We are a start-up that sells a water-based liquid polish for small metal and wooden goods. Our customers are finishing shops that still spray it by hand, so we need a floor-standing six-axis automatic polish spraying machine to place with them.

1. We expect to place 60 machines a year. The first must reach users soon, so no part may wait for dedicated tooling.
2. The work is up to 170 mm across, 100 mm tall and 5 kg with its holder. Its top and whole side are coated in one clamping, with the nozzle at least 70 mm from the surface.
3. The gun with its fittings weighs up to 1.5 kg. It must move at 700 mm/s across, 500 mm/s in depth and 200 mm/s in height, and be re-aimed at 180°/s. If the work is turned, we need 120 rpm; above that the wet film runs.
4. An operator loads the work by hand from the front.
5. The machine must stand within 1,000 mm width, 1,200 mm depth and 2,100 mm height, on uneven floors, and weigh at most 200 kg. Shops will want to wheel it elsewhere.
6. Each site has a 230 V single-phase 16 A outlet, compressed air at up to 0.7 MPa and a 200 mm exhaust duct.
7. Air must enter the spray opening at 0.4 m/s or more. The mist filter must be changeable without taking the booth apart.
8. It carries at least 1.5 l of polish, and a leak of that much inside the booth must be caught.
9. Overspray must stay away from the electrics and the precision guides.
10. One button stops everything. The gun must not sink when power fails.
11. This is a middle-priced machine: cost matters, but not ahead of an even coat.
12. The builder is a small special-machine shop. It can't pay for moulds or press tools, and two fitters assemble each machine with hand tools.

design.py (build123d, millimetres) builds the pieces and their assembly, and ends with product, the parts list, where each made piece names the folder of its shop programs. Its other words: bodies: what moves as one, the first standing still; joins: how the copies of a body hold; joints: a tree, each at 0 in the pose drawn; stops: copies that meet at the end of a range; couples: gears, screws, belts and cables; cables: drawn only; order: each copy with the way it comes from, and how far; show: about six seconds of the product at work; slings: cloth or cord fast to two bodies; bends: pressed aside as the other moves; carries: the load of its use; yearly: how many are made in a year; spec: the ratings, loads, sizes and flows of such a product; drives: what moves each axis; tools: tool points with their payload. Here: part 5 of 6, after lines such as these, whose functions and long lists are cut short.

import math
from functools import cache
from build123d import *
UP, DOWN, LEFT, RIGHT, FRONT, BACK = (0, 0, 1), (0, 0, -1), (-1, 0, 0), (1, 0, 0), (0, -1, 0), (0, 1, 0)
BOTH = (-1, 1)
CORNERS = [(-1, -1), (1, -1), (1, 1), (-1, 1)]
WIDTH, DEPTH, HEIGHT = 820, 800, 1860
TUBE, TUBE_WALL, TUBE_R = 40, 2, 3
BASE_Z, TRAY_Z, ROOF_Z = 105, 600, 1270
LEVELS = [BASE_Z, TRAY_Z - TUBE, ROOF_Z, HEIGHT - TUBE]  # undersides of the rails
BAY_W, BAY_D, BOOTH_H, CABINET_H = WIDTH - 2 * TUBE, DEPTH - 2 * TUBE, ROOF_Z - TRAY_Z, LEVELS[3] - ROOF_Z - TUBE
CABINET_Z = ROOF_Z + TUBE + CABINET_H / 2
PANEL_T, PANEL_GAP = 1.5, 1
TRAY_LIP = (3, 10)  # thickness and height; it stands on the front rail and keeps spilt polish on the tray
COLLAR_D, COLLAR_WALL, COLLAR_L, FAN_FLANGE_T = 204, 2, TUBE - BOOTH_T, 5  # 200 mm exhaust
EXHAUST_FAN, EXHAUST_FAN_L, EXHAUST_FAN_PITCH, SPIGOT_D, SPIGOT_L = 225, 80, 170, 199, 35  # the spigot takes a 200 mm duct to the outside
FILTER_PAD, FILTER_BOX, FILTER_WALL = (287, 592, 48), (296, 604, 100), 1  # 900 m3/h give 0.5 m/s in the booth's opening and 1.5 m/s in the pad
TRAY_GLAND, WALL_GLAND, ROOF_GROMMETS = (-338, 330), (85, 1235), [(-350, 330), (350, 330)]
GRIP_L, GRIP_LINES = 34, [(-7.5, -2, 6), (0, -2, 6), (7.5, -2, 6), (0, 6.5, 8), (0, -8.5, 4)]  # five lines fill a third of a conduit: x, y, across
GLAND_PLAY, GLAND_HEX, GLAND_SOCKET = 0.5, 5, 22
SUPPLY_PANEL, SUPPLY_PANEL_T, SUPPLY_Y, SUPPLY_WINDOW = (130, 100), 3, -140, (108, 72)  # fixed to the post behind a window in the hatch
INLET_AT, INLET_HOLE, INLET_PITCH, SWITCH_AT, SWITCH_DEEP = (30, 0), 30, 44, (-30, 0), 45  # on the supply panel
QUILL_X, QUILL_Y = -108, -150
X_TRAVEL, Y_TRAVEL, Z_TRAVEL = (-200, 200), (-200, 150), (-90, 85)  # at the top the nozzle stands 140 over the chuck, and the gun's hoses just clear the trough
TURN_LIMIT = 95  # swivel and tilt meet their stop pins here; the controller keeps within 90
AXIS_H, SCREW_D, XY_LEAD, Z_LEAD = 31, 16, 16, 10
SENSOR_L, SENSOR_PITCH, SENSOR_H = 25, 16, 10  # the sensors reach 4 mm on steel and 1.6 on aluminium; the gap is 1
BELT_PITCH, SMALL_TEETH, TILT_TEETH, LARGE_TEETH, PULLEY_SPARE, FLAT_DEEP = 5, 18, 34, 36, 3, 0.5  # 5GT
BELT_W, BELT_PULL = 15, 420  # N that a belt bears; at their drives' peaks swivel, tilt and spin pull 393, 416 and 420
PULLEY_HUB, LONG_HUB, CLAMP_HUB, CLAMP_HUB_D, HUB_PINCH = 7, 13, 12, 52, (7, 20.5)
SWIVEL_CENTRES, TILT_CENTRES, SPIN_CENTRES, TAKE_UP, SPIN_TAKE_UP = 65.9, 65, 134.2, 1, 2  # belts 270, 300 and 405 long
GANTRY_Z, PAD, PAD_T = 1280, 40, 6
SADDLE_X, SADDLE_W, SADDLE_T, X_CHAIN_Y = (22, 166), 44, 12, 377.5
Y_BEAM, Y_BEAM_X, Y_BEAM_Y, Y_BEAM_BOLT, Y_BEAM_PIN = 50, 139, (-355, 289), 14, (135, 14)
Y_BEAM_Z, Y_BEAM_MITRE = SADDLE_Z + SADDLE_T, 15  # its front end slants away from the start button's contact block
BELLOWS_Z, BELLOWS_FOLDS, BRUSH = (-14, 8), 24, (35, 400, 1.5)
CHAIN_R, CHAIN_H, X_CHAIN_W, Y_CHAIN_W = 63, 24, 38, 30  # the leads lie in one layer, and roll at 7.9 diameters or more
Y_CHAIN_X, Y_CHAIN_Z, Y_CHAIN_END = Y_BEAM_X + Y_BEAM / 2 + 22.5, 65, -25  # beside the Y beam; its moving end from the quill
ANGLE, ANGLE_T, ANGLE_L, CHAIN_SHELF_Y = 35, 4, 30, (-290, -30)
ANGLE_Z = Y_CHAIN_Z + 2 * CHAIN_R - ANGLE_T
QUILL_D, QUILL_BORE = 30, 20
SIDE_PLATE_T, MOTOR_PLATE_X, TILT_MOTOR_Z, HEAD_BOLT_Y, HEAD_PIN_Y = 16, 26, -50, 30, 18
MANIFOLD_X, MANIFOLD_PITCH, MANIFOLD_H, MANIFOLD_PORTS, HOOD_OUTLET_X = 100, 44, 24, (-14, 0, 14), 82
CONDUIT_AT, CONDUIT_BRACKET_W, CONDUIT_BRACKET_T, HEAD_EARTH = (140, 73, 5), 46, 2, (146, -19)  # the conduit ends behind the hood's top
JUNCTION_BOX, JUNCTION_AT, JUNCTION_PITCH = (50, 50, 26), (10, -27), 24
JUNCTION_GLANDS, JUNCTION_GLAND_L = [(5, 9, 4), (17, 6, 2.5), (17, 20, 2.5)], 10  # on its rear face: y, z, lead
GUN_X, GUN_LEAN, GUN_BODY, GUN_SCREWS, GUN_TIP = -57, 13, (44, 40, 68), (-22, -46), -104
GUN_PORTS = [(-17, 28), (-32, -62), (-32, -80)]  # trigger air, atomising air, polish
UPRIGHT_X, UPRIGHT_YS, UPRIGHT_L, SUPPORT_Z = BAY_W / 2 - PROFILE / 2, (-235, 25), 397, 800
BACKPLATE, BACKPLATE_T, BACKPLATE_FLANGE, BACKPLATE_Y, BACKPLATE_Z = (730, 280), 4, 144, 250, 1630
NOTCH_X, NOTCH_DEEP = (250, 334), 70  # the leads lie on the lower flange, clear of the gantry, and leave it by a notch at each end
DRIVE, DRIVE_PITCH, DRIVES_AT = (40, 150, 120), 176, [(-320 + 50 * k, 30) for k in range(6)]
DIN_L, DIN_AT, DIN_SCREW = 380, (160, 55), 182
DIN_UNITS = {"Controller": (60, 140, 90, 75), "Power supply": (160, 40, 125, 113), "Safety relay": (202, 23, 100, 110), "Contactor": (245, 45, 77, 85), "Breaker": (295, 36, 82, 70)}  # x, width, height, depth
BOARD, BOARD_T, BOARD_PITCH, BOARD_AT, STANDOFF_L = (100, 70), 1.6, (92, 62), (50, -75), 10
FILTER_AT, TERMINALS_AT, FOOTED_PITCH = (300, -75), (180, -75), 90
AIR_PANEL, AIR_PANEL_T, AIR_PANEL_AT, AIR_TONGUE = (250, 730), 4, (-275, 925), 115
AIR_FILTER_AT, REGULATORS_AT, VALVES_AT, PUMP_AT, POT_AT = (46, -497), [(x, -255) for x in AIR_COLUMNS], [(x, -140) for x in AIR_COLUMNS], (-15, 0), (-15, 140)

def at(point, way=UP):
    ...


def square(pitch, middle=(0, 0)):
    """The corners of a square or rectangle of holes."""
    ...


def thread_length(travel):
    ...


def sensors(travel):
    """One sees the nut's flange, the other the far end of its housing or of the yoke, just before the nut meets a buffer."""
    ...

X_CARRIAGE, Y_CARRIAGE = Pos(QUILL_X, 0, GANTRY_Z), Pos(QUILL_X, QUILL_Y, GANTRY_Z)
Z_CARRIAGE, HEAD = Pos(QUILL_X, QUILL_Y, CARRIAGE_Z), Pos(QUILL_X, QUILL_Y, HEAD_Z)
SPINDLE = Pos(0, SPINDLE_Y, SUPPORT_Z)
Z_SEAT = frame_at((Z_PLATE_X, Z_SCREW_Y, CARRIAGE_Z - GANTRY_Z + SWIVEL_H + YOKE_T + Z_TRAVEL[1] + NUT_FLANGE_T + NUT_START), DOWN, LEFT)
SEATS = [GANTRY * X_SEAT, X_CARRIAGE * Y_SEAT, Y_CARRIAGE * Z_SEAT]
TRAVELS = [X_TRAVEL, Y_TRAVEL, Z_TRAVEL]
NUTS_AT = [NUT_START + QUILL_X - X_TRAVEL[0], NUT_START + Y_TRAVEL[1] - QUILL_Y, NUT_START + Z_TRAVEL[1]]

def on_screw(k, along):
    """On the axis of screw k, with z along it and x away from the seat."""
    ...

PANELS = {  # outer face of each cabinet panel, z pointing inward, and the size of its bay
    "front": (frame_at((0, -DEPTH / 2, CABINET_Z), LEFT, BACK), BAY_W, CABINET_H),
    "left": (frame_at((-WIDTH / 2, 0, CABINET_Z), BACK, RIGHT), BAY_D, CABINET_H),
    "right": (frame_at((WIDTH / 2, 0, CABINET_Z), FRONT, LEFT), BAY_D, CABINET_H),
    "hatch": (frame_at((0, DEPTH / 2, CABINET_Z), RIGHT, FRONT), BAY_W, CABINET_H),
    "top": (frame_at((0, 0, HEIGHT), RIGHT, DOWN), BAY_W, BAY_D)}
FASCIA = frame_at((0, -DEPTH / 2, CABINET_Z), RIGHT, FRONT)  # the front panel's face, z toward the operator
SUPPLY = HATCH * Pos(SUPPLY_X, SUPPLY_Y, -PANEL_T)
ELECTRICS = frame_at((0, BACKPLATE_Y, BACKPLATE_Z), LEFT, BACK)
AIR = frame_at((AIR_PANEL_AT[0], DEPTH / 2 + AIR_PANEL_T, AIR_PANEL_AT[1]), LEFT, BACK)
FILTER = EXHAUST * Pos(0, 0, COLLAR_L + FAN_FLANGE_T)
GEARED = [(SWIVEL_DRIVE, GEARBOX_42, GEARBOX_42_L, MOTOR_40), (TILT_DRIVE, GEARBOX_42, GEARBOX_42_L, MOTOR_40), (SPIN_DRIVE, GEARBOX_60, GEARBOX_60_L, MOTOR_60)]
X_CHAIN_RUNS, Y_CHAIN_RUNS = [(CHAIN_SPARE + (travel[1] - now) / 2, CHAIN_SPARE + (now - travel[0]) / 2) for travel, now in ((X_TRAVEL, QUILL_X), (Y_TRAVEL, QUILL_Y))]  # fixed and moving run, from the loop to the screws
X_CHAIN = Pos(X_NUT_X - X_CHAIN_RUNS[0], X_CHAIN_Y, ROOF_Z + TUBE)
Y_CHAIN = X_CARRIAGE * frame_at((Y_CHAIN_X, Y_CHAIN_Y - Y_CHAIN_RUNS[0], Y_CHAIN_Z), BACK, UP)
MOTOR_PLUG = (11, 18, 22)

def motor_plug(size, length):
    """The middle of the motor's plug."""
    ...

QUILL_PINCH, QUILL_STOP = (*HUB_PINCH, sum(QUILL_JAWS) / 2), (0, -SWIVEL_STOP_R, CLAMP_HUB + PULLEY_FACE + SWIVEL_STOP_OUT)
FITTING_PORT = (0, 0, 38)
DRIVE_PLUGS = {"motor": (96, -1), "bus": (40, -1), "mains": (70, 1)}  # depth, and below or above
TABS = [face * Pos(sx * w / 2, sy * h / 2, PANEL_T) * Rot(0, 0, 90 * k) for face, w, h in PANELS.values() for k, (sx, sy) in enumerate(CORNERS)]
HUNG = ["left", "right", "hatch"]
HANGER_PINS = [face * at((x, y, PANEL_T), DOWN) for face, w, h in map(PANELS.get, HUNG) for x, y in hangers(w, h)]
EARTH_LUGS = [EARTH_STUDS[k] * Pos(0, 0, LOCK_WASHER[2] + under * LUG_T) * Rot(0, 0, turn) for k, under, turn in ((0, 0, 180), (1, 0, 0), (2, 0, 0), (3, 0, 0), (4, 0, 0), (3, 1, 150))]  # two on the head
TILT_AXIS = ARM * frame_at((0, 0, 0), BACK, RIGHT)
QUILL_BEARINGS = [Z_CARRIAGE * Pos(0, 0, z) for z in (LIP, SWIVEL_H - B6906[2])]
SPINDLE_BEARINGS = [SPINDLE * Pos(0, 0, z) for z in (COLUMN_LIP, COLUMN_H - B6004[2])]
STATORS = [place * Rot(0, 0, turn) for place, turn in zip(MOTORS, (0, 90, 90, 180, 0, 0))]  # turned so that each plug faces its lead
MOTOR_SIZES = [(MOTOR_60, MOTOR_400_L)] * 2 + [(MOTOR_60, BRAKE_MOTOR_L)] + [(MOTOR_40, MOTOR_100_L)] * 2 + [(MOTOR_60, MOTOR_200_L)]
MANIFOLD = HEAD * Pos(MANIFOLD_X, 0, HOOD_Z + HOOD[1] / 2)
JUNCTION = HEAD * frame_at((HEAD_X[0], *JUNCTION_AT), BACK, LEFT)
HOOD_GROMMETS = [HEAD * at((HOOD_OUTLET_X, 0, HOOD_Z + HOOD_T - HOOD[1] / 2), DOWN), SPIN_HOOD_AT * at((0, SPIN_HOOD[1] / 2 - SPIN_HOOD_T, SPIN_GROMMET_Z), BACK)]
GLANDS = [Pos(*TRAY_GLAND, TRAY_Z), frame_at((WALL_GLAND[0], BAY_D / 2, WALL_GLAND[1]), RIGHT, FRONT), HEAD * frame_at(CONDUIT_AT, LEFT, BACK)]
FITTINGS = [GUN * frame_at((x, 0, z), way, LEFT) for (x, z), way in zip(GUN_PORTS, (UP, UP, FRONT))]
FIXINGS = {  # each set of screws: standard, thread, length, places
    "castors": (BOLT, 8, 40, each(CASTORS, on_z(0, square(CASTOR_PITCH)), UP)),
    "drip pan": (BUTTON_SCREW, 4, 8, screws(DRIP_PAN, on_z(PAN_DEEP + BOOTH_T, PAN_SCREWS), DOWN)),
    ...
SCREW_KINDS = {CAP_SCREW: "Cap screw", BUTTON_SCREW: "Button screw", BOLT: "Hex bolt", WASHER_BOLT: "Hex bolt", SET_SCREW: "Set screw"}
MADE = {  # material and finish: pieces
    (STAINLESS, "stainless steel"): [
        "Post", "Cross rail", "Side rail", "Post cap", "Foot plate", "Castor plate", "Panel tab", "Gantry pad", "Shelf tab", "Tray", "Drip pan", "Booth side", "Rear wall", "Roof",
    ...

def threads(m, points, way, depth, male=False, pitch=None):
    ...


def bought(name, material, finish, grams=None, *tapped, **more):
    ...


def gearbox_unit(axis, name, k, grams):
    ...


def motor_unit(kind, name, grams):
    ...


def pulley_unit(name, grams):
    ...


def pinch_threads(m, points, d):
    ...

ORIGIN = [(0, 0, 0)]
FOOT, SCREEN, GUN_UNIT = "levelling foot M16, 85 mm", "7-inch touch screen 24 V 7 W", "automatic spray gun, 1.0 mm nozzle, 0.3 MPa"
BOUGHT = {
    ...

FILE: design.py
    **motor_unit("Wrist", "servo motor 230 V 100 W, 0.32 N m, 3000 rpm, absolute encoder", (340, 110)),
    **motor_unit("Spin", "servo motor 230 V 200 W, 0.64 N m, 3000 rpm, absolute encoder", (650, 280)),
    **gearbox_unit("Swivel", "planetary gearbox 42 mm, 10:1", 0, (330, 35, 65)), **gearbox_unit("Tilt", "planetary gearbox 42 mm, 20:1", 1, (350, 35, 65)),
    **gearbox_unit("Spin", "planetary gearbox 60 mm, 10:1", 2, (780, 90, 140)),
    **pulley_unit("Swivel pinion", 30), **pulley_unit("Tilt pinion", 105), **pulley_unit("Spin pinion", 36), **pulley_unit("Tilt pulley", 102), **pulley_unit("Spindle pulley", 110),
    "Quill pulley": bought(f"timing pulley 5GT, {LARGE_TEETH} teeth, for {BELT_W} mm belt, clamp hub, bore {QUILL_D}, one pin hole", "aluminium", "aluminium", 120, pinch_threads(5, [QUILL_PINCH], CLAMP_HUB_D)),
    **{f"{axis} belt": bought(f"timing belt {length}-5GT-{BELT_W}", "rubber CR", "black rubber", grams) for axis, length, grams in (("Swivel", 270, 14), ("Tilt", 300, 16), ("Spin", 405, 22))},
    "Tilt seal": bought("shaft seal 12 x 22 x 7", "rubber FKM", "black rubber", 2), "Spindle seal": bought("shaft seal 25 x 40 x 7", "rubber FKM", "black rubber", 5),
    "Left bellows": bought("way cover bellows with roof lip", "fabric", "black plastic", 150), "Right bellows": bought("way cover bellows", "fabric", "black plastic", 240),
    "Slot brush": bought(f"self-adhesive strip brush, {BRUSH[1]} long", "PA6", "black plastic", 20, flexible=True),
    "X drag chain": bought(f"drag chain {CHAIN_H} x {X_CHAIN_W}, radius {CHAIN_R}", "PA6", "black plastic", 130, flexible=True), "Y drag chain": bought(f"drag chain {CHAIN_H} x {Y_CHAIN_W}, radius {CHAIN_R}", "PA6", "black plastic", 110, flexible=True),
    "Hose manifold": bought("three-way push-in bulkhead for 6 mm tube", "PBT-GF30", "black plastic", 35),
    "Junction box": bought("sealed junction box 50 x 50 x 26, with three cable glands", "ABS", "black plastic", 50),
    "Spray gun": bought(GUN_UNIT, "aluminium", "aluminium", 460, threads(5, [(0, GUN_BODY[1] / 2, z) for z in GUN_SCREWS], FRONT, 12), threads(5, [(GUN_PORTS[0][0], 0, GUN_PORTS[0][1])], RIGHT, 7)),
    "Gun inlet block": bought(GUN_UNIT, "aluminium", "#2f5fa8 paint", 32, threads(5, [(x, 0, z) for x, z in GUN_PORTS[1:]], RIGHT, 7)),
    "Flow fitting": bought("push-in flow control M5 for 6 mm tube, FKM seals", "PBT-GF30", "black plastic", 12, threads(5, ORIGIN, DOWN, 4, True))}
PIECES = {**{name: {"folder": name.lower().replace(" ", "_"), "material": material, "finish": finish} for (material, finish), names in MADE.items() for name in names}, **BOUGHT}


# ================================================================ bodies and joins
def nth(piece, *numbers):
    return [f"{piece}-{n}" for n in numbers]


def first(*pieces):
    return [f"{piece}-1" for piece in pieces]


def run(piece, count):
    return nth(piece, *range(1, count + 1))


def screw_names():
    names, counts = {}, {}
    for key, (kind, m, length, places) in FIXINGS.items():
        piece = f"{SCREW_KINDS[kind]} M{m}x{length}"
        before = counts.get(piece, 0)
        counts[piece] = before + len(places)
        names[key] = nth(piece, *range(before + 1, counts[piece] + 1))
    return names


SCREW_NAMES = screw_names()


def screws_of(*keys):
    return [name for key in keys for name in SCREW_NAMES[key]]


def pair(piece, k):
    """The two copies that belong to slide k."""
    return nth(piece, 2 * k + 1, 2 * k + 2)


def buffers(k):
    """At the motor's end of slide k, and at the other."""
    return [f"Cap buffer-{k + 1}", f"Buffer-{k + 1}"]


SLIDES = "xyz"
SLIDE_MOTORS = [("Slide motor-1", "Slide rotor-1"), ("Slide motor-2", "Slide rotor-2"), ("Brake motor-1", "Brake rotor-1")]
ROTARIES = {  # motor, rotor, driving pulley, driven pulley
    "swivel": ("Wrist motor-1", "Wrist rotor-1", "Swivel pinion-1", "Quill pulley-1"),
    "tilt": ("Wrist motor-2", "Wrist rotor-2", "Tilt pinion-1", "Tilt pulley-1"),
    "spin": ("Spin motor-1", "Spin rotor-1", "Spin pinion-1", "Spindle pulley-1")}
PINION_KEYS = dict(zip(ROTARIES, [*run("Wrist key", 2), "Spin key-1"]))


def drive_stator(k):
    return [*(f"{piece}-{k + 1}" for piece in ("Screw mount", "Bearing cap", "End block", "Floating bearing outer", "Cap buffer", "Buffer")), *pair("Limit sensor", k), *pair("Fixed bearing outer", k),
            SLIDE_MOTORS[k][0], *screws_of(*(f"{SLIDES[k]} {what}" for what in ("mount", "sensors", "cap", "end block", "motor")))]


def drive_rotor(k):
    return [f"{SLIDES[k].upper()} ball screw-1", *(f"{piece}-{k + 1}" for piece in ("Floating bearing inner", "Screw circlip", "Bearing nut", "Coupling")), *pair("Fixed bearing inner", k),
            SLIDE_MOTORS[k][1], *screws_of(f"{SLIDES[k]} coupling")]


def geared_stator(axis):
    return [ROTARIES[axis][0], *first(f"{axis.title()} gearbox", f"{axis.title()} belt"), *screws_of(f"{axis} gearbox", f"{axis} motor")]


BODIES = {
    "frame": run("Post", 4),
    "x carriage": [*first("Front saddle", "Rear saddle", "X ball nut", "X nut housing", "Y beam", "Y rail", "Trough", "Left bellows", "Right bellows", "X drag chain", "Chain riser", "Chain shelf"), *run("X block", 4),
                   *run("Slot brush", 2), *nth("Gantry dowel", 3, 4, 5, 6), *drive_stator(1), *screws_of("saddles", "x housing", "x nut", "y beam", "y rail", "trough", "chain riser", "chain shelf", "x chain", "y chain foot")],
    "y carriage": [*first("Z plate", "Y ball nut", "Y nut housing", "Z rail", "Chain bracket", "Y drag chain"), *run("Y block", 2), *drive_stator(2),
                   *screws_of("y blocks", "y housing", "y nut", "z rail", "chain bracket", "y chain")],
    "z carriage": [*first("Z saddle", "Swivel housing", "Swivel sleeve", "Yoke", "Z ball nut"), *run("Z block", 2), *run("Quill bearing outer", 2), *run("Stop pin", 2), *geared_stator("swivel"),
                   *screws_of("z blocks", "swivel housing", "yoke", "z nut")],
    "head": [*first("Quill", "Quill pulley", "Quill clamp", "Head top", "Head bottom", "Head side", "Head motor plate", "Head end plate", "Tilt hood", "Tilt hood cap", "Hose manifold",
                    "Junction box", "Tilt seal", "Hood grommet", "Hood gland", "Conduit bracket", "Gland nut M32"), *run("Nut M3", 2), *run("Head dowel", 8), *nth("Stop pin", 3, 4, 5),
             "Weld stud-2", "Earth lock washer-4", *nth("Earth lug", 4, 6), "Nut M4-6",
             *run("Quill bearing inner", 2), *run("Quill circlip", 2), *run("Head cover", 2), *run("Tilt bearing outer", 2), *geared_stator("tilt"),
             *screws_of("swivel wheel", "head top", "head bottom", "clamp", "pinch", "head covers", "head edge", "tilt hood", "manifold", "junction box")],
    "gun": [*first("Tilt shaft", "Tilt key", "Tilt pulley", "Gun arm", "Spray gun", "Gun inlet block"), *run("Tilt bearing inner", 2), *run("Flow fitting", 3), *screws_of("tilt wheel", "arm", "gun")],
    "chuck": [*first("Spindle", "Spindle key", "Spindle pulley", "Spindle circlip", "Dowel", "Chuck"), *run("Spindle bearing inner", 2), *screws_of("spin wheel", "chuck")],
    **{f"{axis} screw": drive_rotor(k) for k, axis in enumerate(SLIDES)},
    **{f"{axis} pinion": [f"{axis.title()} carrier-1", PINION_KEYS[axis], parts[2], *screws_of(f"{axis} pinion")] for axis, parts in ROTARIES.items()},
    **{f"{axis} rotor": [parts[1], f"{axis.title()} sun-1"] for axis, parts in ROTARIES.items()}}


def cross_rail(level, s):
    return f"Cross rail-{2 * level + (s + 3) // 2}"


def side_rail(level, s):
    return f"Side rail-{2 * level + (s + 3) // 2}"


def post(sx, sy):
    return f"Post-{CORNERS.index((sx, sy)) + 1}"


def tab_hosts(place):
    """The two tubes in whose corner a tab sits."""
    x, y, z = place.position
    sx, sy = (int(math.copysign(1, v)) for v in (x, y))
    if z > LEVELS[3]:
        return cross_rail(3, sy), side_rail(3, sx)
    return post(sx, sy), (cross_rail(2 + (z > CABINET_Z), sy) if abs(y) > BAY_D / 2 else side_rail(2 + (z > CABINET_Z), sx))


def ring(level):
    return [rail(level, s) for rail in (cross_rail, side_rail) for s in BOTH]

WELDS = [  # TIG, then pickled and brushed; the tray and its lip are welded tight all round, the other sheets are stitched, and studs are stud welded
    *[(post(sx, sy), rail) for sx, sy in CORNERS for level in range(4) for rail in (cross_rail(level, sy), side_rail(level, sx))],
    *[seam for k, (sx, sy) in enumerate(CORNERS, 1) for seam in ((f"Post cap-{k}", f"Post-{k}"), (f"Foot plate-{k}", f"Post-{k}"), (f"Weld nut-{k}", f"Foot plate-{k}"),
                                                                 (f"Castor plate-{k}", cross_rail(0, sy)), (f"Castor plate-{k}", side_rail(0, sx)))],
    *[(tab, host) for tab, place in zip(run("Panel tab", 20), TABS) for host in tab_hosts(place)],
    *[(pad, side_rail(2, s)) for pad, s in zip(run("Gantry pad", 4), BOTH * 2)], *[(tab, post(s, 1)) for tab, s in zip(run("Shelf tab", 4), BOTH * 2)],
    *[("Tray-1", rail) for rail in ring(1)], *[("Roof-1", rail) for rail in ring(2)],
    *[(side, tube) for side, s in zip(run("Booth side", 2), BOTH) for tube in (post(s, -1), post(s, 1), side_rail(1, s), side_rail(2, s))],
    *[("Rear wall-1", tube) for tube in (post(-1, 1), post(1, 1), cross_rail(1, 1), cross_rail(2, 1))],
    *[("Tray lip-1", tube) for tube in (cross_rail(1, -1), post(-1, -1), post(1, -1))], ("Pot tray-1", cross_rail(0, 1)),
    ("Exhaust collar-1", "Rear wall-1"), ("Fan flange-1", "Exhaust collar-1"), ("Fan flange-1", cross_rail(1, 1)), *[("Air panel-1", tube) for tube in (post(-1, 1), cross_rail(1, 1), cross_rail(2, 1))],
    *[(end, "Drip pan-1") for end in run("Pan end", 2)], ("Supply panel-1", post(-1, 1)),
    *[(stud, cross_rail(2, 1)) for stud in [*run("Chain stud", 2), "Weld stud-1"]], ("Weld stud-2", "Tilt hood-1"), ("Weld stud-3", "Spindle base-1"),
    *zip(run("Hanger pin", 6), [f"Panel tab-{4 * list(PANELS).index(name) + corner}" for name in HUNG for corner in (4, 3)]),
    ("Tilt hood-1", "Head end plate-1"), ("Tilt hood cap-1", "Tilt hood-1"), ("Conduit bracket-1", "Tilt hood-1"), ("Spin hood-1", "Spin hood foot-1")]
PRESSED = [
    *zip(run("Clinch nut", 8), ["Drip pan-1"] * 4 + nth("Pan end", 1, 1, 2, 2)), *[(standoff, "Backplate-1") for standoff in run("Standoff", 4)], *zip(run("Earth stud", 2), first("Rear hatch", "Backplate")),
    *zip(run("Profile cap", 4), run("Upright", 4)), ("Spin hood cap-1", "Spin hood-1"),
    ("Tilt seal-1", "Head side-1"), ("Spindle seal-1", "Column cap-1"), ("Dowel-1", "Spindle-1"),
    *zip(run("Floating bearing outer", 3), run("End block", 3)),
    *[(inner, shaft) for kind, shaft in (("Tilt", "Tilt shaft-1"), ("Spindle", "Spindle-1")) for inner in run(f"{kind} bearing inner", 2)],
    *zip(run("Gantry dowel", 6), ["Rear beam-1"] * 2 + ["Y beam-1"] * 4), *zip(run("Head dowel", 8), first("Head side", "Head side", "Head motor plate", "Head motor plate") * 2),
    *zip(run("Stop pin", 5), first("Yoke", "Yoke", "Quill pulley", "Head side", "Head side")),
    *[(key, f"{axis.title()} carrier-1") for axis, key in PINION_KEYS.items()], ("Tilt key-1", "Tilt shaft-1"), ("Spindle key-1", "Spindle-1")]
SNAPPED = [
    ("Drain plug-1", "Drip pan-1"), ("Drain plug-2", "Pot tray-1"), *[(grommet, "Roof-1") for grommet in run("Conduit grommet", 2)], ("Hood grommet-1", "Tilt hood-1"), ("Spin grommet-1", "Spin hood-1"),
    *[(f"{unit}-1", "DIN rail-1") for unit in DIN_UNITS],
    *[(f"Screw circlip-{k + 1}", f"{axis.upper()} ball screw-1") for k, axis in enumerate(SLIDES)], *[(clip, "Quill-1") for clip in run("Quill circlip", 2)], ("Spindle circlip-1", "Spindle-1")]
GLUED = [
    ("Stop disc-1", "Front panel-1"), *[(legend, "Front panel-1") for legend in run("Legend plate", 2)], *[joined for k in range(3) for joined in zip(buffers(k), (f"Bearing cap-{k + 1}", f"End block-{k + 1}"))],
    *[(brush, "Trough-1") for brush in run("Slot brush", 2)],
    # the bellows hold by self-adhesive hook-and-loop tape and peel off for service
    ("Left bellows-1", "Trough-1"), ("Left bellows-1", "Roof-1"), ("Right bellows-1", "Trough-1"), ("Right bellows-1", side_rail(2, 1))]
CLAMPED = [("Quill clamp-1", "Quill-1"), ("Quill pulley-1", "Quill-1"),
           *[(f"Coupling-{k + 1}", shaft) for k, axis in enumerate(SLIDES) for shaft in (SLIDE_MOTORS[k][1], f"{axis.upper()} ball screw-1")]]


# ================================================================ joints and drives
def along(place, s=1):
    """The z of a place, as a way."""
    return tuple(round(v, 4) for v in Plane(place).z_dir * s)


def joint(name, kind, carrier, moves, place, **more):
    return {"name": name, "type": kind, "on": carrier, "moves": moves, "at": tuple(place.position), "axis": along(place), **more}


SLIDE_RANGES = [(X_TRAVEL[0] - QUILL_X, X_TRAVEL[1] - QUILL_X), (Y_TRAVEL[0] - QUILL_Y, Y_TRAVEL[1] - QUILL_Y), Z_TRAVEL]
SLIDE_WAYS, LEADS, STAGES = [RIGHT, BACK, UP], [XY_LEAD, XY_LEAD, Z_LEAD], ["frame", "x carriage", "y carriage", "z carriage"]
GEAR_RATIOS, GEARED_ON = {"swivel": 10, "tilt": 20, "spin": 10}, {"swivel": "z carriage", "tilt": "head", "spin": "frame"}
# The slides' ranges run from buffer to buffer. The controller keeps inside the limit sensors, and keeps the head off the spindle, the uprights and the walls.
JOINTS = [
    *[joint(axis, "slide", STAGES[k], STAGES[k + 1], at(on_screw(k, NUTS_AT[k]).position, SLIDE_WAYS[k]), range=SLIDE_RANGES[k]) for k, axis in enumerate(SLIDES)],
    joint("swivel", "hinge", "z carriage", "head", QUILL_BEARINGS[1], range=(-TURN_LIMIT, TURN_LIMIT)),
    joint("tilt", "hinge", "head", "gun", TILT_AXIS, range=(-TURN_LIMIT, TURN_LIMIT)),
    joint("spin", "hinge", "frame", "chuck", SPINDLE_BEARINGS[1]),
    *[joint(f"{axis} screw", "hinge", STAGES[k], f"{axis} screw", on_screw(k, 0)) for k, axis in enumerate(SLIDES)],
    *[joint(f"{axis} {part}", "hinge", GEARED_ON[axis], f"{axis} {part}", geared[0]) for axis, geared in zip(ROTARIES, GEARED) for part in ("pinion", "rotor")]]
SCREW_SENSE = [round(Vector(along(on_screw(k, 0))).dot(Vector(SLIDE_WAYS[k]))) for k in range(3)]  # +1 where the slide moves away from its motor
COUPLES = [
    *[{"follows": f"{axis} screw", "drive": axis, "ratio": -SCREW_SENSE[k] * 360 / LEADS[k], "between": first(f"{axis.upper()} ball screw", f"{axis.upper()} ball nut"), "unit": True} for k, axis in enumerate(SLIDES)],
    *[{"follows": f"{axis} pinion", "drive": axis, "between": parts[2:], "belt": f"{axis.title()} belt-1"} for axis, parts in ROTARIES.items()],
    *[{"follows": f"{axis} rotor", "drive": f"{axis} pinion", "ratio": GEAR_RATIOS[axis], "between": first(f"{axis.title()} sun", f"{axis.title()} carrier"), "unit": True} for axis in ROTARIES]]
STOPS = [{"joint": axis, "at": end, "between": [f"{axis.upper()} ball nut-1", buffer]} for k, axis in enumerate(SLIDES) for end, buffer in zip(SLIDE_RANGES[k], buffers(k)[::SCREW_SENSE[k]])]
STOPS += [{"joint": axis, "at": s * TURN_LIMIT, "between": [mover, pin]}
          for axis, mover, pins in (("swivel", "Stop pin-3", nth("Stop pin", 1, 2)), ("tilt", "Gun arm-1", nth("Stop pin", 4, 5))) for s, pin in zip(BOTH, pins)]
EFFICIENCY, TORQUE_400, TORQUE_200, TORQUE_100 = 0.88, 1.27, 0.64, 0.32
OVERLOAD = {**dict.fromkeys(SLIDES, 3), **dict.fromkeys(ROTARIES, 2)}  # the belt drives are limited, so that no tooth jumps
SPIN_PEAK = BELT_PULL * LARGE_TEETH * BELT_PITCH / (2000 * math.pi)


def drive(axis, motor, rated, speed, **more):
    return {"joint": axis, "by": motor[:2], "rated": round(rated, 1), "peak": round(OVERLOAD[axis] * rated, 1), "speed": speed, **more}


THRUSTS = [EFFICIENCY * TORQUE_400 * 2000 * math.pi / lead for lead in LEADS]
DRIVES = [drive("x", SLIDE_MOTORS[0], THRUSTS[0], 700), drive("y", SLIDE_MOTORS[1], THRUSTS[1], 500), drive("z", SLIDE_MOTORS[2], THRUSTS[2], 200, brake=True),
          drive("swivel", ROTARIES["swivel"], EFFICIENCY * TORQUE_100 * GEAR_RATIOS["swivel"] * LARGE_TEETH / SMALL_TEETH, 180),
          drive("tilt", ROTARIES["tilt"], EFFICIENCY * TORQUE_100 * GEAR_RATIOS["tilt"], 180),
          drive("spin", ROTARIES["spin"], EFFICIENCY * TORQUE_200 * GEAR_RATIOS["spin"] * LARGE_TEETH / SMALL_TEETH, 720, peak=round(SPIN_PEAK, 1))]


# ================================================================ order of assembly
def put(names, way=UP, travel=60, **more):
    return [{"put": [names] if isinstance(names, str) else list(names), "from": way, "travel": travel, **more}]


def put_by(names, *path):
    return [{"put": [names] if isinstance(names, str) else list(names), "path": path}]


def lay(*names):
    return [{"put": list(names)}]


def group(name, *steps):
    return [{"group": name, "steps": sum(steps, [])}]


def put_each(names, places, travel, s=1):
    """Each copy along the z of its place; those that come the same way go in one step."""
    ways = {}
    for name, place in zip(names, places):
        ways.setdefault(along(place, s), []).append(name)
    return [step for way, alike in ways.items() for step in put(alike, way, travel)]


def fasten(*keys, travel=None):
    return [step for key in keys for step in put_each(SCREW_NAMES[key], FIXINGS[key][3], travel or FIXINGS[key][2] + 8)]


def bearing(kind, n):
    return [f"{kind} bearing outer-{n}", f"{kind} bearing inner-{n}"]


def screw_drive(k, housing, *first_steps):
    """Builds the ball screw drive of slide k on the bench."""
    axis, n, out, back = SLIDES[k], k + 1, along(on_screw(k, 0)), along(on_screw(k, 0), -1)
    return group(f"{axis} drive", lay(f"Screw mount-{n}"), *[put(bearing("Fixed", 2 * k + i), out, 30) for i in (1, 2)], put(f"Bearing cap-{n}", out, 20), fasten(f"{axis} cap"), put(buffers(k)[0], out, 20),
                 group(f"{axis} nut", lay(*first(f"{axis.upper()} ball screw", f"{axis.upper()} ball nut")), *first_steps, put(housing, out, thread_length(TRAVELS[k])), fasten(f"{axis} nut")), put(f"@{axis} nut", out, 80),
                 put(f"Bearing nut-{n}", back, 80), put(f"Coupling-{n}", back, 60), put(SLIDE_MOTORS[k], back, 50), fasten(f"{axis} motor", f"{axis} coupling"))


def screw_end(k):
    """Screws the drive down, and adds its floating end."""
    axis, n, out = SLIDES[k], k + 1, along(on_screw(k, 0))
    return (fasten(f"{axis} mount") + group(f"{axis} end", lay(f"End block-{n}"), put(buffers(k)[1], along(on_screw(k, 0), -1), 20)) + put(f"@{axis} end", out, 28) + fasten(f"{axis} end block")
            + put(bearing("Floating", n), out, 18) + put(f"Screw circlip-{n}", out, 10))


def sensors_on(k):
    return put(pair("Limit sensor", k), along(SEATS[k]), 20) + fasten(f"{SLIDES[k]} sensors")


def key_in(key, shaft):
    return put(key, tuple(round(v, 4) for v in Plane(shaft).x_dir), 20)


def pinion_on(axis):
    face = GEARED[list(ROTARIES).index(axis)][0]
    return put(ROTARIES[axis][2], along(face), 40) + fasten(f"{axis} pinion")


def geared_motor(axis, *last_steps):
    face, (motor, rotor, *_) = GEARED[list(ROTARIES).index(axis)][0], ROTARIES[axis]
    return group(f"{axis} drive", lay(*first(*(f"{axis.title()} {part}" for part in ("gearbox", "sun", "carrier")))), put([motor, rotor], along(face, -1), 40), fasten(f"{axis} motor"),
                 key_in(PINION_KEYS[axis], face), *last_steps)


def belt_on(axis):  # the endless belt goes round the pinion, slides onto the other pulley and is tightened by the gearbox's slots; it is listed as wound
    return [{"put": [f"{axis.title()} belt-1"], "in_place": "wound"}]


def earthed(n, way, *more_lugs):
    return [step for name in (f"Earth lock washer-{n}", *nth("Earth lug", n, *more_lugs), f"Nut M4-{n + 2}") for step in put(name, way, 15)]


def rail_on(axis, n, key, blocks, way, end, travel):
    return put(f"{axis} rail-{n}", way, 40) + fasten(key) + [step for name in blocks for step in put(name, end, travel)]


FRAME_ORDER = sum([
    lay(*run("Post", 4)),
    *[put([rail(level, s) for level in range(4)], (0, s, 0) if rail is cross_rail else (s, 0, 0)) for rail in (cross_rail, side_rail) for s in BOTH],
    put(run("Post cap", 4)),
    *[group(f"foot plate {k}", lay(f"Foot plate-{k}"), put(f"Weld nut-{k}")) + put(f"@foot plate {k}", DOWN) for k in range(1, 5)],
    put(run("Castor plate", 4), DOWN), put(run("Gantry pad", 4), UP), put(run("Shelf tab", 4), BACK), put_each(run("Panel tab", 20), TABS, 30, -1),
    put([*run("Chain stud", 2), "Weld stud-1"]), put_each(run("Hanger pin", 6), HANGER_PINS, 20), put("Supply panel-1", BACK),
    put_by("Tray-1", (0, 0, 60), (0, -900, 0)), put_by("Roof-1", (0, 0, -60), (0, -900, 0)), put("Booth side-1", LEFT), put("Booth side-2", RIGHT), put("Rear wall-1", BACK),
    put("Exhaust collar-1", BACK), put("Fan flange-1", BACK), put("Air panel-1", BACK),
    put("Tray lip-1"), put("Pot tray-1", BACK), put("Drain plug-2", UP, 20),
    *[group(f"foot {k}", lay(f"Levelling foot-{k}", f"Foot pad-{k}"), put(f"Foot nut-{k}")) + put(f"@foot {k}", DOWN) for k in range(1, 5)],     *[group(f"castor {k}", lay(f"Castor-{k}", f"Castor wheel-{k}")) + put(f"@castor {k}", DOWN) for k in range(1, 5)], fasten("castors"),
    put("Tray gland-1", UP, 30), put("Cord grip-1", DOWN), put("Wall gland-1", FRONT, 30), put("Cord grip-2", BACK), put(run("Conduit grommet", 2), UP, 20), earthed(1, UP)], [])
GANTRY_ORDER = sum([
    group("front beam", lay("Front beam-1"), rail_on("X", 1, "front rail", nth("X block", 2, 1), UP, LEFT, 400)), put_by("@front beam", (0, 0, 100), (0, 200, 0), (0, 0, 600)),
    group("rear beam", lay("Rear beam-1"), put(run("Gantry dowel", 2), DOWN, 20), rail_on("X", 2, "rear rail", nth("X block", 4, 3), UP, LEFT, 400), put("Drive plate-1", BACK), fasten("drive plate"), sensors_on(0),
          screw_drive(0, "X nut housing-1"), put("@x drive"), screw_end(0)), put_by("@rear beam", (0, 0, 100), (0, -200, 0), (0, 0, 600)), fasten("x beams", travel=200),
    group("rear saddle", lay("Rear saddle-1"), put("Chain riser-1"), fasten("chain riser")), put("@rear saddle"), put("Front saddle-1"), fasten("saddles", "x housing"),
    group("trough", lay("Trough-1"), put(run("Slot brush", 2))), put("@trough", UP, 160), fasten("trough"),
    put(first("Left bellows", "Right bellows"), UP, 120),
    group("y stage", lay("Y beam-1"), put(nth("Gantry dowel", 3, 4, 5, 6), DOWN, 20), put("Chain shelf-1", RIGHT), fasten("chain shelf"),
          rail_on("Y", 1, "y rail", nth("Y block", 2, 1), LEFT, FRONT, 400), sensors_on(1)),
    put("@y stage", UP, 600), fasten("y beam"), screw_drive(1, "Y nut housing-1"), put("@y drive", UP, 500), screw_end(1),
    group("z plate", lay("Z plate-1"), put("Chain bracket-1", RIGHT), fasten("chain bracket")), put("@z plate", LEFT, 80), fasten("y blocks", "y housing"), sensors_on(2),
    rail_on("Z", 1, "z rail", run("Z block", 2), LEFT, UP, 300), put("Z saddle-1", LEFT), fasten("z blocks"),
    group("swivel housing", lay("Swivel housing-1"), put(bearing("Quill", 1), UP, 130), put("Swivel sleeve-1", UP, 130)), put("@swivel housing", LEFT), fasten("swivel housing"),
    group("quill", lay("Quill-1"), put("Quill circlip-1", UP, 70), put(bearing("Quill", 2), UP, 70), put("Quill circlip-2", UP, 70)), put("@quill", UP, 450),
    screw_drive(2, "@yoke", group("yoke", lay("Yoke-1"), put(run("Stop pin", 2), UP, 20))), put("@z drive", UP, 300), fasten("yoke"), screw_end(2),
    geared_motor("swivel", pinion_on("swivel")), put("@swivel drive", DOWN, 45), fasten("swivel gearbox"),
    group("quill pulley", lay("Quill pulley-1"), put("Stop pin-3", DOWN, 20)), put("@quill pulley", UP, 45), fasten("swivel wheel"), belt_on("swivel"),
    [{"put": first("X drag chain", "Y drag chain"), "in_place": "threaded"}], fasten("x chain", "y chain", "y chain foot"), put(run("Nut M4", 2), UP, 15)], [])
HEAD_ORDER = sum([
    group("head", group("motor plate", lay("Head motor plate-1"), put(nth("Head dowel", 3, 4), DOWN, 20), put(nth("Head dowel", 7, 8), UP, 20),
                        geared_motor("tilt"), put("@tilt drive", RIGHT), fasten("tilt gearbox"), pinion_on("tilt")), lay("@motor plate"),
          group("tilt shaft", lay("Tilt shaft-1"), key_in("Tilt key-1", TILT_AXIS), put("Tilt pulley-1", RIGHT, 40), fasten("tilt wheel"), put(bearing("Tilt", 1), LEFT, 50), put(bearing("Tilt", 2), RIGHT, 20)),
          put("@tilt shaft", LEFT, 30), belt_on("tilt"),
          group("head side", lay("Head side-1"), put(nth("Head dowel", 1, 2), DOWN, 20), put(nth("Head dowel", 5, 6), UP, 20), put(["Tilt seal-1", *nth("Stop pin", 4, 5)], LEFT, 20)), put("@head side", LEFT),
          put("Head top-1"), put("Head bottom-1", DOWN), fasten("head top", "head bottom"), put("Quill clamp-1"), fasten("clamp"),
          group("tilt hood", lay("Head end plate-1"), put("Tilt hood-1", RIGHT), put("Tilt hood cap-1", RIGHT), put("Conduit bracket-1", BACK), put("Weld stud-2"), earthed(4, UP, 6),
                put("Hood grommet-1", DOWN, 20), put("Hood gland-1", BACK, 20), put("Gland nut M32-1", FRONT, 20), put("Hose manifold-1"), fasten("manifold"), put_by(run("Nut M3", 2), (0, 0, -10), (-90, 0, 0))),
          put("@tilt hood", RIGHT, 130), fasten("tilt hood"), put("Head cover-1", FRONT), put("Head cover-2", BACK), fasten("head covers", "head edge"), put("Junction box-1", LEFT), fasten("junction box")),
    put("@head", DOWN), fasten("pinch"),
    group("gun", lay(*first("Spray gun", "Gun inlet block")), put_each(run("Flow fitting", 3), FITTINGS, 20), put("Gun arm-1", BACK), fasten("gun")), put("@gun", LEFT), fasten("arm")], [])
SPINDLE_ORDER = sum([
    group("spindle", lay("Belt case-1"),
          group("column", lay("Column-1"), put(bearing("Spindle", 1), UP, 50), put("Spindle sleeve-1", UP, 50),
                group("shaft", lay("Spindle-1"), put("Dowel-1", UP, 20), put(bearing("Spindle", 2), DOWN, 80), put("Spindle circlip-1", DOWN, 70)), put("@shaft", UP, 80), key_in("Spindle key-1", SPINDLE),
                group("column cap", lay("Column cap-1"), put("Spindle seal-1", UP, 20)), put("@column cap", UP, 30), fasten("column cap")), put("@column"), fasten("column"),
          put("Spindle pulley-1", DOWN, 40), fasten("spin wheel", "case plug"),
          group("spindle base", lay("Spindle base-1"), put("Weld stud-3"), earthed(5, UP)), put("@spindle base", UP, 70), fasten("belt case"), put("Chuck-1", UP, 30), fasten("chuck"),
          group("spin plate", lay("Spin plate-1"), geared_motor("spin"), put("@spin drive"), fasten("spin gearbox"), pinion_on("spin")), put("@spin plate"), belt_on("spin"),
          group("spin hood", lay("Spin hood foot-1"), put("Spin hood-1"), put("Spin hood cap-1"), put("Spin grommet-1", BACK, 20)), put("@spin hood", UP, 170), fasten("spin hood"),
          put("Case cover-1", DOWN), fasten("case cover")),
    put("@spindle"), fasten("spindle base", travel=200)], [])
SUPPORT_ORDER = sum([
    *[group(f"upright {k}", lay(f"Upright-{k}"), put(nth("Hammer nut", *nuts), UP, UPRIGHT_L), put(f"Profile cap-{k}", UP, 20)) + put_by(f"@upright {k}", (0, 0, 2 * TRAY_LIP[1]), (0, -500, 0))
      for k, nuts in ((3, (3, 9)), (4, (4, 10)), (1, (1, 5, 7)), (2, (2, 6, 8)))], fasten("uprights", travel=200), fasten("walls"),
    group("bars", lay(*run("Crossbar", 2)), put(nth("Hammer nut", 11, 13, 15), LEFT, 400), put(nth("Hammer nut", 12, 14, 16), RIGHT, 400), put("Side bar-1", LEFT), put("Side bar-2", RIGHT), fasten("crossbars")),
    put("@bars", FRONT, 500), fasten("side bars"), put(run("Corner bracket", 4)), fasten("brackets", travel=120), put(run("Nut M6", 2), DOWN, 200),
    group("drip pan", lay("Drip pan-1"), put("Pan end-1", FRONT), put("Pan end-2", BACK), put(run("Clinch nut", 8), DOWN, 10), put("Drain plug-1", UP, 20)), put("@drip pan", DOWN), fasten("drip pan", travel=20 + TRAY_LIP[1])], [])  # the screws come in over the lip
CABINET_ORDER = sum([
    put("Mains inlet-1", FRONT, 25), fasten("inlet"), put("Main switch-1", BACK, 30), put("Main switch block-1", FRONT, 15),
    group("backplate", lay("Backplate-1"), put([*run("Standoff", 4), "Earth stud-2"], FRONT, 20), earthed(3, BACK),
          put(["DIN rail-1", *run("Servo drive", 6), *first("Mains filter", "Terminal strip")], BACK, 160), fasten("electrics", travel=160),
          put(first(*DIN_UNITS), BACK, 160), put("Interface board-1", BACK, 160), fasten("board")), put("@backplate", BACK, 200), put(run("Shim", 2), BACK), fasten("backplate"),
    put("Filter box-1", BACK), *[put_by(bolt, (0, -15, 0), (0, 0, math.copysign(35, y)), (220 + x, 0, 0), (0, 120, 0)) for bolt, (x, y) in zip(SCREW_NAMES["filter box"], square(EXHAUST_FAN_PITCH))],
    put("Mist filter-1", RIGHT, 300), put("Filter door-1", RIGHT), fasten("filter door"), put("Exhaust fan-1", BACK), fasten("exhaust fan"),
    put([*first("Air filter", "Polish pump", "Polish pot", "End regulator"), *run("Regulator", 2), *run("Solenoid valve", 3)], BACK), fasten("air units", "valves"),
    group("front", lay("Front panel-1"), put(first("Touch screen", "Screen glass"), FRONT), put("Screen clamp-1", BACK), put("Stop disc-1", FRONT),
          put([*first("Reset button", "Stop button", "Start button", "Key switch", "Purge button"), *run("Legend plate", 2)], FRONT), put([*run("Contact block", 4), "Purge button nut-1"], BACK)), put("@front", FRONT),
    group("hatch", lay("Rear hatch-1"), put("Earth stud-1", BACK, 20), earthed(2, FRONT), put("Cabinet fan-1", FRONT), put(first("Fan filter", "Fan mat"), BACK), put(run("Handle", 2), BACK),
          fasten("cabinet fan", "handles")), put("@hatch", BACK),
    put("Side panel-1", LEFT), put("Side panel-2", RIGHT), put("Top panel-1"), fasten(*(f"{name} panel" for name in PANELS))], [])


# ================================================================ cables and hoses
# Mains rail: 230 V 8 A in 1 mm2 from the inlet through the main switch, the C10 breaker and the filter to the terminal block; it feeds the 24 V supply and the contactor.
# Fan rail: 230 V 0.8 A from two of the contactor's four poles, over the terminal block, to the exhaust fan.
# Earth: from the inlet to the block, and from there to the studs on frame, hatch, backplate, head and spindle; motors and exhaust fan are earthed through their leads.
# Drive rail: 230 V 7 A from the contactor to drives 1 to 6 (2.8 A rated, 9 A for 3 s). Drive 1 Y, 2 Z, 3 swivel, 4 tilt, 5 spin, 6 X.
# Each motor has one hybrid lead: 4 x 0.75 mm2, and a pair each for encoder and brake. Drive 2 works the Z brake (0.3 A, with a varistor) from its own output, so that it closes at any fault.
# Control rail: 24 V 5 A from the supply to the controller, screen, safety relay, drives' logic and cabinet fan, 3.1 A in all. The fan is wired beside the contactor's coil and blows filtered air inward, which leaves by the roof's gaps and keeps mist out.
# The controller reaches the drives by a bus, reads the limit sensors (one lead for X, one for Y and Z), start, purge and the exhaust's pressure switch, and switches the interface board.
# The board drives the three valves (0.13 A each); none opens without air flow.
# Stop, key and reset go to the safety relay. At once it vents the valves and has the controller brake all axes. After 0.3 s it opens both torque-off channels of the drives,
# which closes the Z brake and shorts the motors, and drops the contactor, which stops both fans and whose mirror contact must be closed for a reset.
# Air: filter, three regulators, three valves; atomising and trigger air run to the gun, and the third valve runs the pump, which draws from the pot and feeds the gun by soft two-layer fluoropolymer tube.
# No hose enters the cabinet: they rise behind the booth and reach the head through its rear wall.
BLACK, RED, GREY, ORANGE, BLUE, EARTH = "black rubber", "#c8321e plastic", "grey plastic", "#e07818 plastic", "#2f5fa8 plastic", "#8ab41e plastic"
HOSE_D, MOTOR_LEAD_D, SIGNAL_D, POWER_D, EARTH_D = 6, 8, 3, 6, 4


def lead(d, finish, *route, bend=None):
    """A route is a run of corners, each (x, y, z) or with a bend radius of its own; a body's name stands before the corners that it carries."""
    body, corners = "frame", []
    for item in route:
        if isinstance(item, str):
            body = item
        else:
            corners.append((body, Vector(*tuple(item)[:3]), (*tuple(item)[3:], bend or 3.4 * d)[0]))
    legs = [b[1] - a[1] for a, b in zip(corners, corners[1:])]
    room = [leg.length * (1 if k in (0, len(legs) - 1) else 0.5) for k, leg in enumerate(legs)]
    stations = [(corners[0][0], corners[0][1], legs[0])]
    for k, (body, p, r) in enumerate(corners[1:-1]):
        cut = min(r * math.tan(math.radians(legs[k].get_angle(legs[k + 1])) / 2), room[k], room[k + 1])
        if cut > 0.5:
            stations += [(body, p - legs[k].normalized() * cut, legs[k]), (body, p + legs[k + 1].normalized() * cut, legs[k + 1])]
    stations.append((corners[-1][0], corners[-1][1], legs[-1]))
    apart = [now for before, now in zip(stations, stations[1:]) if (now[1] - before[1]).length > 1]
    return {"d": d, "finish": finish, "through": [[body, [round(v, 1) for v in p], [round(v, 3) for v in way.normalized()]] for body, p, way in [stations[0], *apart]]}


def on(place, *points):
    return [(*(place * Pos(*p[:3])).position, *p[3:]) for p in points]


def port(place, point, way, out=24):
    """Two corners: on a terminal or port, and straight out from it."""
    return on(place, point, tuple(Vector(point) + Vector(way) * out))


def motor_port(k, way, out=30):
    face = Vector(*(w * size / 2 for w, size in zip(way, MOTOR_PLUG)))
    return port(STATORS[k], tuple(motor_plug(*MOTOR_SIZES[k]) + face), way, out)


def drive_port(n, plug, x=0, out=24):
    z, s = DRIVE_PLUGS[plug]
    return port(ELECTRICS * Pos(*DRIVES_AT[n - 1]), (x, s * (DRIVE[1] / 2 + 8), z), (0, s, 0), out)


def din_port(unit, s, x, z, out=20):
    """A terminal below (s = -1) or above a unit on the rail."""
    middle, _, high, _ = DIN_UNITS[unit]
    return port(ELECTRICS, (middle + x, DIN_AT[1] + s * high / 2, z), (0, s, 0), out)


def strip_port(pole, s, out=22):
    return port(ELECTRICS * Pos(*TERMINALS_AT), ((pole - 4.5) * 9, s * 13, 10), (0, s, 0), out)


def board_port(x, s, out=18):
    return port(ELECTRICS * Pos(*BOARD_AT, STANDOFF_L - BACKPLATE_T + BOARD_T), (x, s * (BOARD[1] / 2 - 2), 3), (0, s, 0), out)


def link(d, finish, a, b, *between):
    return lead(d, finish, *a, *between, *b[::-1])


def chain_lane(place, runs, across, fixed, moving):
    """Through a drag chain, from its fixed end to its moving end."""
    low, high = CHAIN_H / 2, CHAIN_H / 2 + 2 * CHAIN_R
    return [fixed, *on(place, (runs[0], across, low), (-CHAIN_R, across, low, CHAIN_R)), moving, *on(place, (-CHAIN_R, across, high, CHAIN_R))]


X_LANES, Y_LANES = [-12, -3, 6, 12.5], [0.5, -8.5, 8]  # Y motor, Z motor, swivel motor, sensors; the last three go on through the Y chain
FLANGE_Z = BACKPLATE_Z - BACKPLATE[1] / 2 + BACKPLATE_T + 5  # leads are tied down on the backplate's lower flange
NOTCH_AT, RISER_X, EXIT_X, TURN_Y = NOTCH_X[1] - 12, 347, 118, Y_BEAM_Y[1] + 16
X_LOOP_Z, Y_LOOP_Z = ROOF_Z + TUBE + 2 * CHAIN_R + CHAIN_H / 2 - GANTRY_Z, ANGLE_Z + ANGLE_T + CHAIN_H / 2


def through_x_chain(lane):
    """From the right notch down the corner, and through the X chain."""
    y = X_CHAIN_Y + X_LANES[lane]
    return [(NOTCH_AT, y, FLANGE_Z - 27), (RISER_X, y, FLANGE_Z - 65), (RISER_X, y, ROOF_Z + TUBE + CHAIN_H / 2), *chain_lane(X_CHAIN, X_CHAIN_RUNS, X_LANES[lane], "frame", "x carriage")]


def from_drive(n, lane):
    """Drive 1 stands over the right notch; the others' leads cross to it."""
    top, below = drive_port(n, "motor", out=16)
    return [top, below, *[(x, X_CHAIN_Y + X_LANES[lane], FLANGE_Z + 22) for x in ([top[0], NOTCH_AT] if n > 1 else [NOTCH_AT])], *through_x_chain(lane)]


def to_y_beam(lane, x):
    """Out of the X chain, under the Y motor, and at x along the Y beam, to which the leads are tied."""
    y, z = X_CHAIN_Y + X_LANES[lane], 119 - 9 * lane
    return on(X_CARRIAGE, (EXIT_X, y, X_LOOP_Z), (EXIT_X, y, z), (EXIT_X, TURN_Y, z), (x, TURN_Y, z), (x, TURN_Y - 80, z))


def through_y_chain(lane):
    x = Y_CHAIN_X - Y_LANES[lane - 1]
    return [*to_y_beam(lane, x), *on(X_CARRIAGE, (x, TURN_Y - 160, Y_CHAIN_Z + CHAIN_H / 2)), *chain_lane(Y_CHAIN, Y_CHAIN_RUNS, Y_LANES[lane - 1], "x carriage", "y carriage")]


def beside(route, dx, dy, dz):
    return [p if isinstance(p, str) else (p[0] + dx, p[1] + dy, p[2] + dz, *p[3:]) for p in route]


LEFT_CONDUIT = [(*TRAY_GLAND, TRAY_Z + GLAND_HEX + 4), (*TRAY_GLAND, TRAY_Z + 120, 400), (*ROOF_GROMMETS[0], ROOF_Z - 120, 400), (*ROOF_GROMMETS[0], ROOF_Z + 14)]
RIGHT_CONDUIT = [(*ROOF_GROMMETS[1], ROOF_Z + 14), (*ROOF_GROMMETS[1], 960, 600), (312, 310, 760, 130), (70, 280, 760, 80), (10, 190, HOOD_GROMMETS[1].position.Z, 80), *on(HOOD_GROMMETS[1], (0, 0, 45, 80), (0, 0, 0))]
HEAD_CONDUIT = [*on(GLANDS[1], (0, 0, GLAND_HEX + 4), (0, 0, 95, 80)), (100, 265, 1070, 80), (50, 265, 875, 80), (48, 100, 875, 80),  # long enough for the far corner of X, Y, Z and swivel
                "head", *on(GLANDS[2], (0, 0, 140, 80), (0, 0, GLAND_HEX + 4))]
HOOD_SLEEVE = on(HEAD, (HOOD_OUTLET_X, 0, -123), (HOOD_OUTLET_X, 0, -161, 60), (132, -58, -161, 60), (132, -58, -25))
GUN_SLEEVE = on(HEAD, (60, 20, 18), (32, 34, 46, 80), (-80, 34, 34))
REAR_Y, REAR_X = DEPTH / 2 + 13, AIR_PANEL_AT[0] + AIR_PANEL[0] / 2 - 15  # lines rise along the air panel's edge


def down_left_conduit(k):
    """From the lower flange through the left notch and conduit, and out at the back under the tray; five lines lie round the conduit."""
    (a, b, _), (x, y), lane, low = GRIP_LINES[k], TRAY_GLAND, 332 + 9 * k, 530 - 9 * k
    return [(-NOTCH_AT + 60, lane, FLANGE_Z + 6), (-NOTCH_AT, lane, FLANGE_Z + 6), (-NOTCH_AT, lane, FLANGE_Z - 43), *beside([(*ROOF_GROMMETS[0], 1400), *LEFT_CONDUIT[2:0:-1]], a, b, 0),
            (x + a, y + b, low), (-270, y + b + 30, low), (-270, REAR_Y + 9 * k, low)]


def to_head(k, y):
    """Up behind the booth at y, through the rear wall and along the head's conduit."""
    a, b, _ = GRIP_LINES[k]
    return [(REAR_X, y, WALL_GLAND[1] + b), (WALL_GLAND[0] + a, y, WALL_GLAND[1] + b), *beside(HEAD_CONDUIT[1:-1], a, 0, b)]


def to_gun(start, k, y, union):
    """A hose from the air panel to the manifold on the head."""
    a, b, _ = GRIP_LINES[k]
    return lead(HOSE_D, BLACK, *start, (REAR_X, y, 833), *to_head(k, y), *on(HEAD, (CONDUIT_AT[0] + a, MANIFOLD_PORTS[union], CONDUIT_AT[2] + b)), *on(MANIFOLD, (12, MANIFOLD_PORTS[union], MANIFOLD_H)))


def gun_hose(k, finish, *bow):
    """From the manifold through the sleeve, and in a bow to fitting k."""
    y = MANIFOLD_PORTS[2 - k]
    return lead(HOSE_D, finish, "head", *port(MANIFOLD, (-12, y, MANIFOLD_H), LEFT, 15), *beside(GUN_SLEEVE[:2], 0, y / 3, 0), *bow, "gun", *port(FITTINGS[k], FITTING_PORT, UP, 26)[::-1], bend=70)


def from_fascia(start, k, unit, x, z):
    """Up behind the front panel, and along the left side to a terminal above a unit."""
    top, above = din_port(unit, 1, x, z)
    high, side = 1761, -378 - 5 * k
    return lead(4, GREY, *start, (*start[-1][:2], high), (-340, start[-1][1], high), (side, -320, high), (side, top[1], high), (*above[:2], high), top)


def contact_port(place, k):
    return port(FASCIA * Pos(*place), (-15, 0, -PANEL_T - 24 - 3 * k), LEFT, 16 + 5 * k)


def junction_port(k, out, bend=14):
    y, z, _ = JUNCTION_GLANDS[k]
    return on(JUNCTION, (JUNCTION_BOX[0] / 2, y, z), (JUNCTION_BOX[0] / 2 + out, y, z, bend))


VALVES = [AIR * Pos(*p) for p in VALVES_AT]
REGULATORS = [AIR * Pos(*p) for p in REGULATORS_AT]
PUMP, POT = AIR * Pos(*PUMP_AT), AIR * Pos(*POT_AT)
MOTOR_LEADS = [
    lead(MOTOR_LEAD_D, ORANGE, *from_drive(1, 0), *on(X_CARRIAGE, (103.5, X_CHAIN_Y + X_LANES[0], X_LOOP_Z)), *motor_port(1, DOWN, 28)[::-1]),
    lead(MOTOR_LEAD_D, ORANGE, *from_drive(2, 1), *through_y_chain(1), *on(Y_CARRIAGE, (Y_CHAIN_X - Y_LANES[0], 44, Y_LOOP_Z), (90, 44, Y_LOOP_Z), (90, 44, 355)), *motor_port(2, UP, 34)[::-1]),
    lead(MOTOR_LEAD_D, ORANGE, *from_drive(3, 2), *through_y_chain(2), *on(Y_CARRIAGE, (Y_CHAIN_X - Y_LANES[1], 56, Y_LOOP_Z), (Y_CHAIN_X - Y_LANES[1], 56, 420, CHAIN_R)),  # an arch rolls with Z
         "z carriage", *on(Y_CARRIAGE, (63, SWIVEL_CENTRES, 420, CHAIN_R)), *motor_port(3, RIGHT, 32)[::-1]),
    lead(MOTOR_LEAD_D, ORANGE, *drive_port(4, "motor", out=70), (60, 359, FLANGE_Z + 6), *down_left_conduit(3), (REAR_X, 440, 503), *to_head(3, 440),
         *on(HEAD, (CONDUIT_AT[0], 30, CONDUIT_AT[2] + GRIP_LINES[3][1]), (132, -58, 14)), *HOOD_SLEEVE[2:0:-1], *on(HEAD, (HOOD_OUTLET_X, 0, TILT_MOTOR_Z - motor_plug(*MOTOR_SIZES[4]).X)), motor_port(4, UP)[0]),
    lead(MOTOR_LEAD_D, ORANGE, *drive_port(5, "motor", out=76), (170, 335, FLANGE_Z + 2), (NOTCH_AT - 20, 335, FLANGE_Z + 2), (350, 348, 1470), (350, 348, 1350), *beside(RIGHT_CONDUIT[:1], 0, 0, 20), *RIGHT_CONDUIT[1:-1], motor_port(5, RIGHT)[0]),
    link(MOTOR_LEAD_D, ORANGE, drive_port(6, "motor", out=76), motor_port(0, DOWN), (20, 316, FLANGE_Z + 2), (-200, 316, FLANGE_Z + 2), (-262, 340, FLANGE_Z + 2), (-290, 338, 1460), (-322, 322, 1420))]
SENSOR_AT = [sensors(travel)[0] for travel in TRAVELS]
SENSOR_LEADS = [
    *[lead(SIGNAL_D, GREY, STAGES[k], *on(SEATS[k], (sensors(TRAVELS[k])[0] + SENSOR_L / 2, 0, 3), (sensors(TRAVELS[k])[1] - SENSOR_L / 2, 0, 3))) for k in range(3)],
    link(SIGNAL_D, GREY, port(SEATS[0], (SENSOR_AT[0], -6, 4), FRONT, 29), din_port("Controller", -1, 55, 45), (-260, 291, 1299), (-260, 291, 1440), (-260, 327, 1470), (-260, 327, FLANGE_Z + 18), (-115, 295, FLANGE_Z + 18)),
    link(SIGNAL_D, GREY, din_port("Controller", -1, -60, 45, 40), port(SEATS[1], (SENSOR_AT[1], 6, 4), BACK, 29), (0, X_CHAIN_Y + X_LANES[3], FLANGE_Z), (NOTCH_AT, X_CHAIN_Y + X_LANES[3], FLANGE_Z), *through_x_chain(3),
         *to_y_beam(3, 174), *on(X_CARRIAGE, (174, TURN_Y - 130, Y_BEAM_Z + Y_BEAM + 4))),
    lead(SIGNAL_D, GREY, "x carriage", *port(SEATS[1], (SENSOR_AT[1] + 8, 6, 4), BACK, Y_CHAIN_X - Y_LANES[2] - Y_BEAM_X - 6), *on(X_CARRIAGE, (Y_CHAIN_X - Y_LANES[2], 60, Y_CHAIN_Z + CHAIN_H / 2)),
         *chain_lane(Y_CHAIN, Y_CHAIN_RUNS, Y_LANES[2], "x carriage", "y carriage"),
         *on(Y_CARRIAGE, (Y_CHAIN_X - Y_LANES[2], 35, Y_LOOP_Z), (69, 35, Y_LOOP_Z), (69, 35, Z_SEAT.position.Z - SENSOR_AT[2])), *port(SEATS[2], (SENSOR_AT[2], -6, 4), FRONT, 12)[::-1])]

INLET_BACK, SWITCH_BACK = (*INLET_AT, -SUPPLY_PANEL_T - 22), (*SWITCH_AT, -SUPPLY_PANEL_T - SWITCH_DEEP)
POWER_LEADS = [
    link(POWER_D, BLACK, port(SUPPLY, (INLET_BACK[0] - 4, -6, INLET_BACK[2]), DOWN, 22), port(SUPPLY * Pos(*SWITCH_BACK), (0, -21, 22), FRONT, 42), (-325, 351, 1383)),
    link(POWER_D, BLACK, port(SUPPLY * Pos(*SWITCH_BACK), (0, 21, 30), BACK, 150), din_port("Breaker", -1, 0, 38, 48)),
    link(POWER_D, BLACK, din_port("Breaker", 1, 0, 30, 24), port(ELECTRICS * Pos(*FILTER_AT), (0, 25, 20), BACK, 24), (-345, 275, 1750), (-345, 275, 1604)),
    link(POWER_D, BLACK, port(ELECTRICS * Pos(*FILTER_AT), (0, -25, 20), FRONT, 22), strip_port(8, -1, 34)),
    link(POWER_D, BLACK, strip_port(7, 1, 30), din_port("Contactor", -1, 0, 20, 26)),
    link(5, BLACK, din_port("Contactor", -1, -12, 20, 16), strip_port(4, 1, 14), (-195, 285, 1600)),  # for the exhaust fan
    link(5, BLACK, strip_port(5, 1, 20), din_port("Power supply", -1, 16, 12, 16)),
    link(POWER_D, BLACK, din_port("Contactor", 1, 8, 52, 38), drive_port(6, "mains", 8, 19), (-200, 342, 1762), (20, 342, 1762)),
    *[link(5, BLACK, drive_port(n + 1, "mains", -8, 18), drive_port(n, "mains", 8, 18)) for n in range(1, 6)],
    link(EARTH_D, EARTH, port(SUPPLY, (INLET_BACK[0] - 4, 6, INLET_BACK[2]), DOWN, 24), strip_port(3, 1, 34), (-331, 378, 1470), (-326, 378, 1540), (-200, 320, 1602)),
    link(EARTH_D, EARTH, port(EARTH_LUGS[0], (10, 0, 2), RIGHT, 40), strip_port(1, -1, 14), (-300, 388, 1360), (-306, 388, FLANGE_Z + 29), (-148.5, 388, FLANGE_Z + 29)),
    link(EARTH_D, EARTH, port(EARTH_LUGS[1], (10, 0, 2), RIGHT, 76), strip_port(2, 1, 30), (-40, 380, 1540), (-40, 345, 1540), (-120, 345, 1598)),  # hangs in a loop, so that the hatch comes off
    link(EARTH_D, EARTH, port(EARTH_LUGS[2], (10, 0, 2), RIGHT, 50), strip_port(1, 1, 22)),
    link(EARTH_D, EARTH, strip_port(2, -1, 22), port(EARTH_LUGS[3], (10, 0, 2), RIGHT, 30), (-157.5, 368, FLANGE_Z + 21), *down_left_conduit(4), (REAR_X, 449, 494), *to_head(4, 449),
         *on(HEAD, (CONDUIT_AT[0], 40, CONDUIT_AT[2] + GRIP_LINES[4][1]), (172, 10, -10), (172, -59, -20.1))),
    link(POWER_D, BLACK, strip_port(4, -1, 28), port(FILTER, (COLLAR_D / 2 - COLLAR_WALL, 0, FILTER_BOX[2] + 45), RIGHT, 30), (-175.5, 332, FLANGE_Z + 15), *down_left_conduit(0), (-200, REAR_Y, 530), (-200, 550, 530), (-130, 550, 530))]
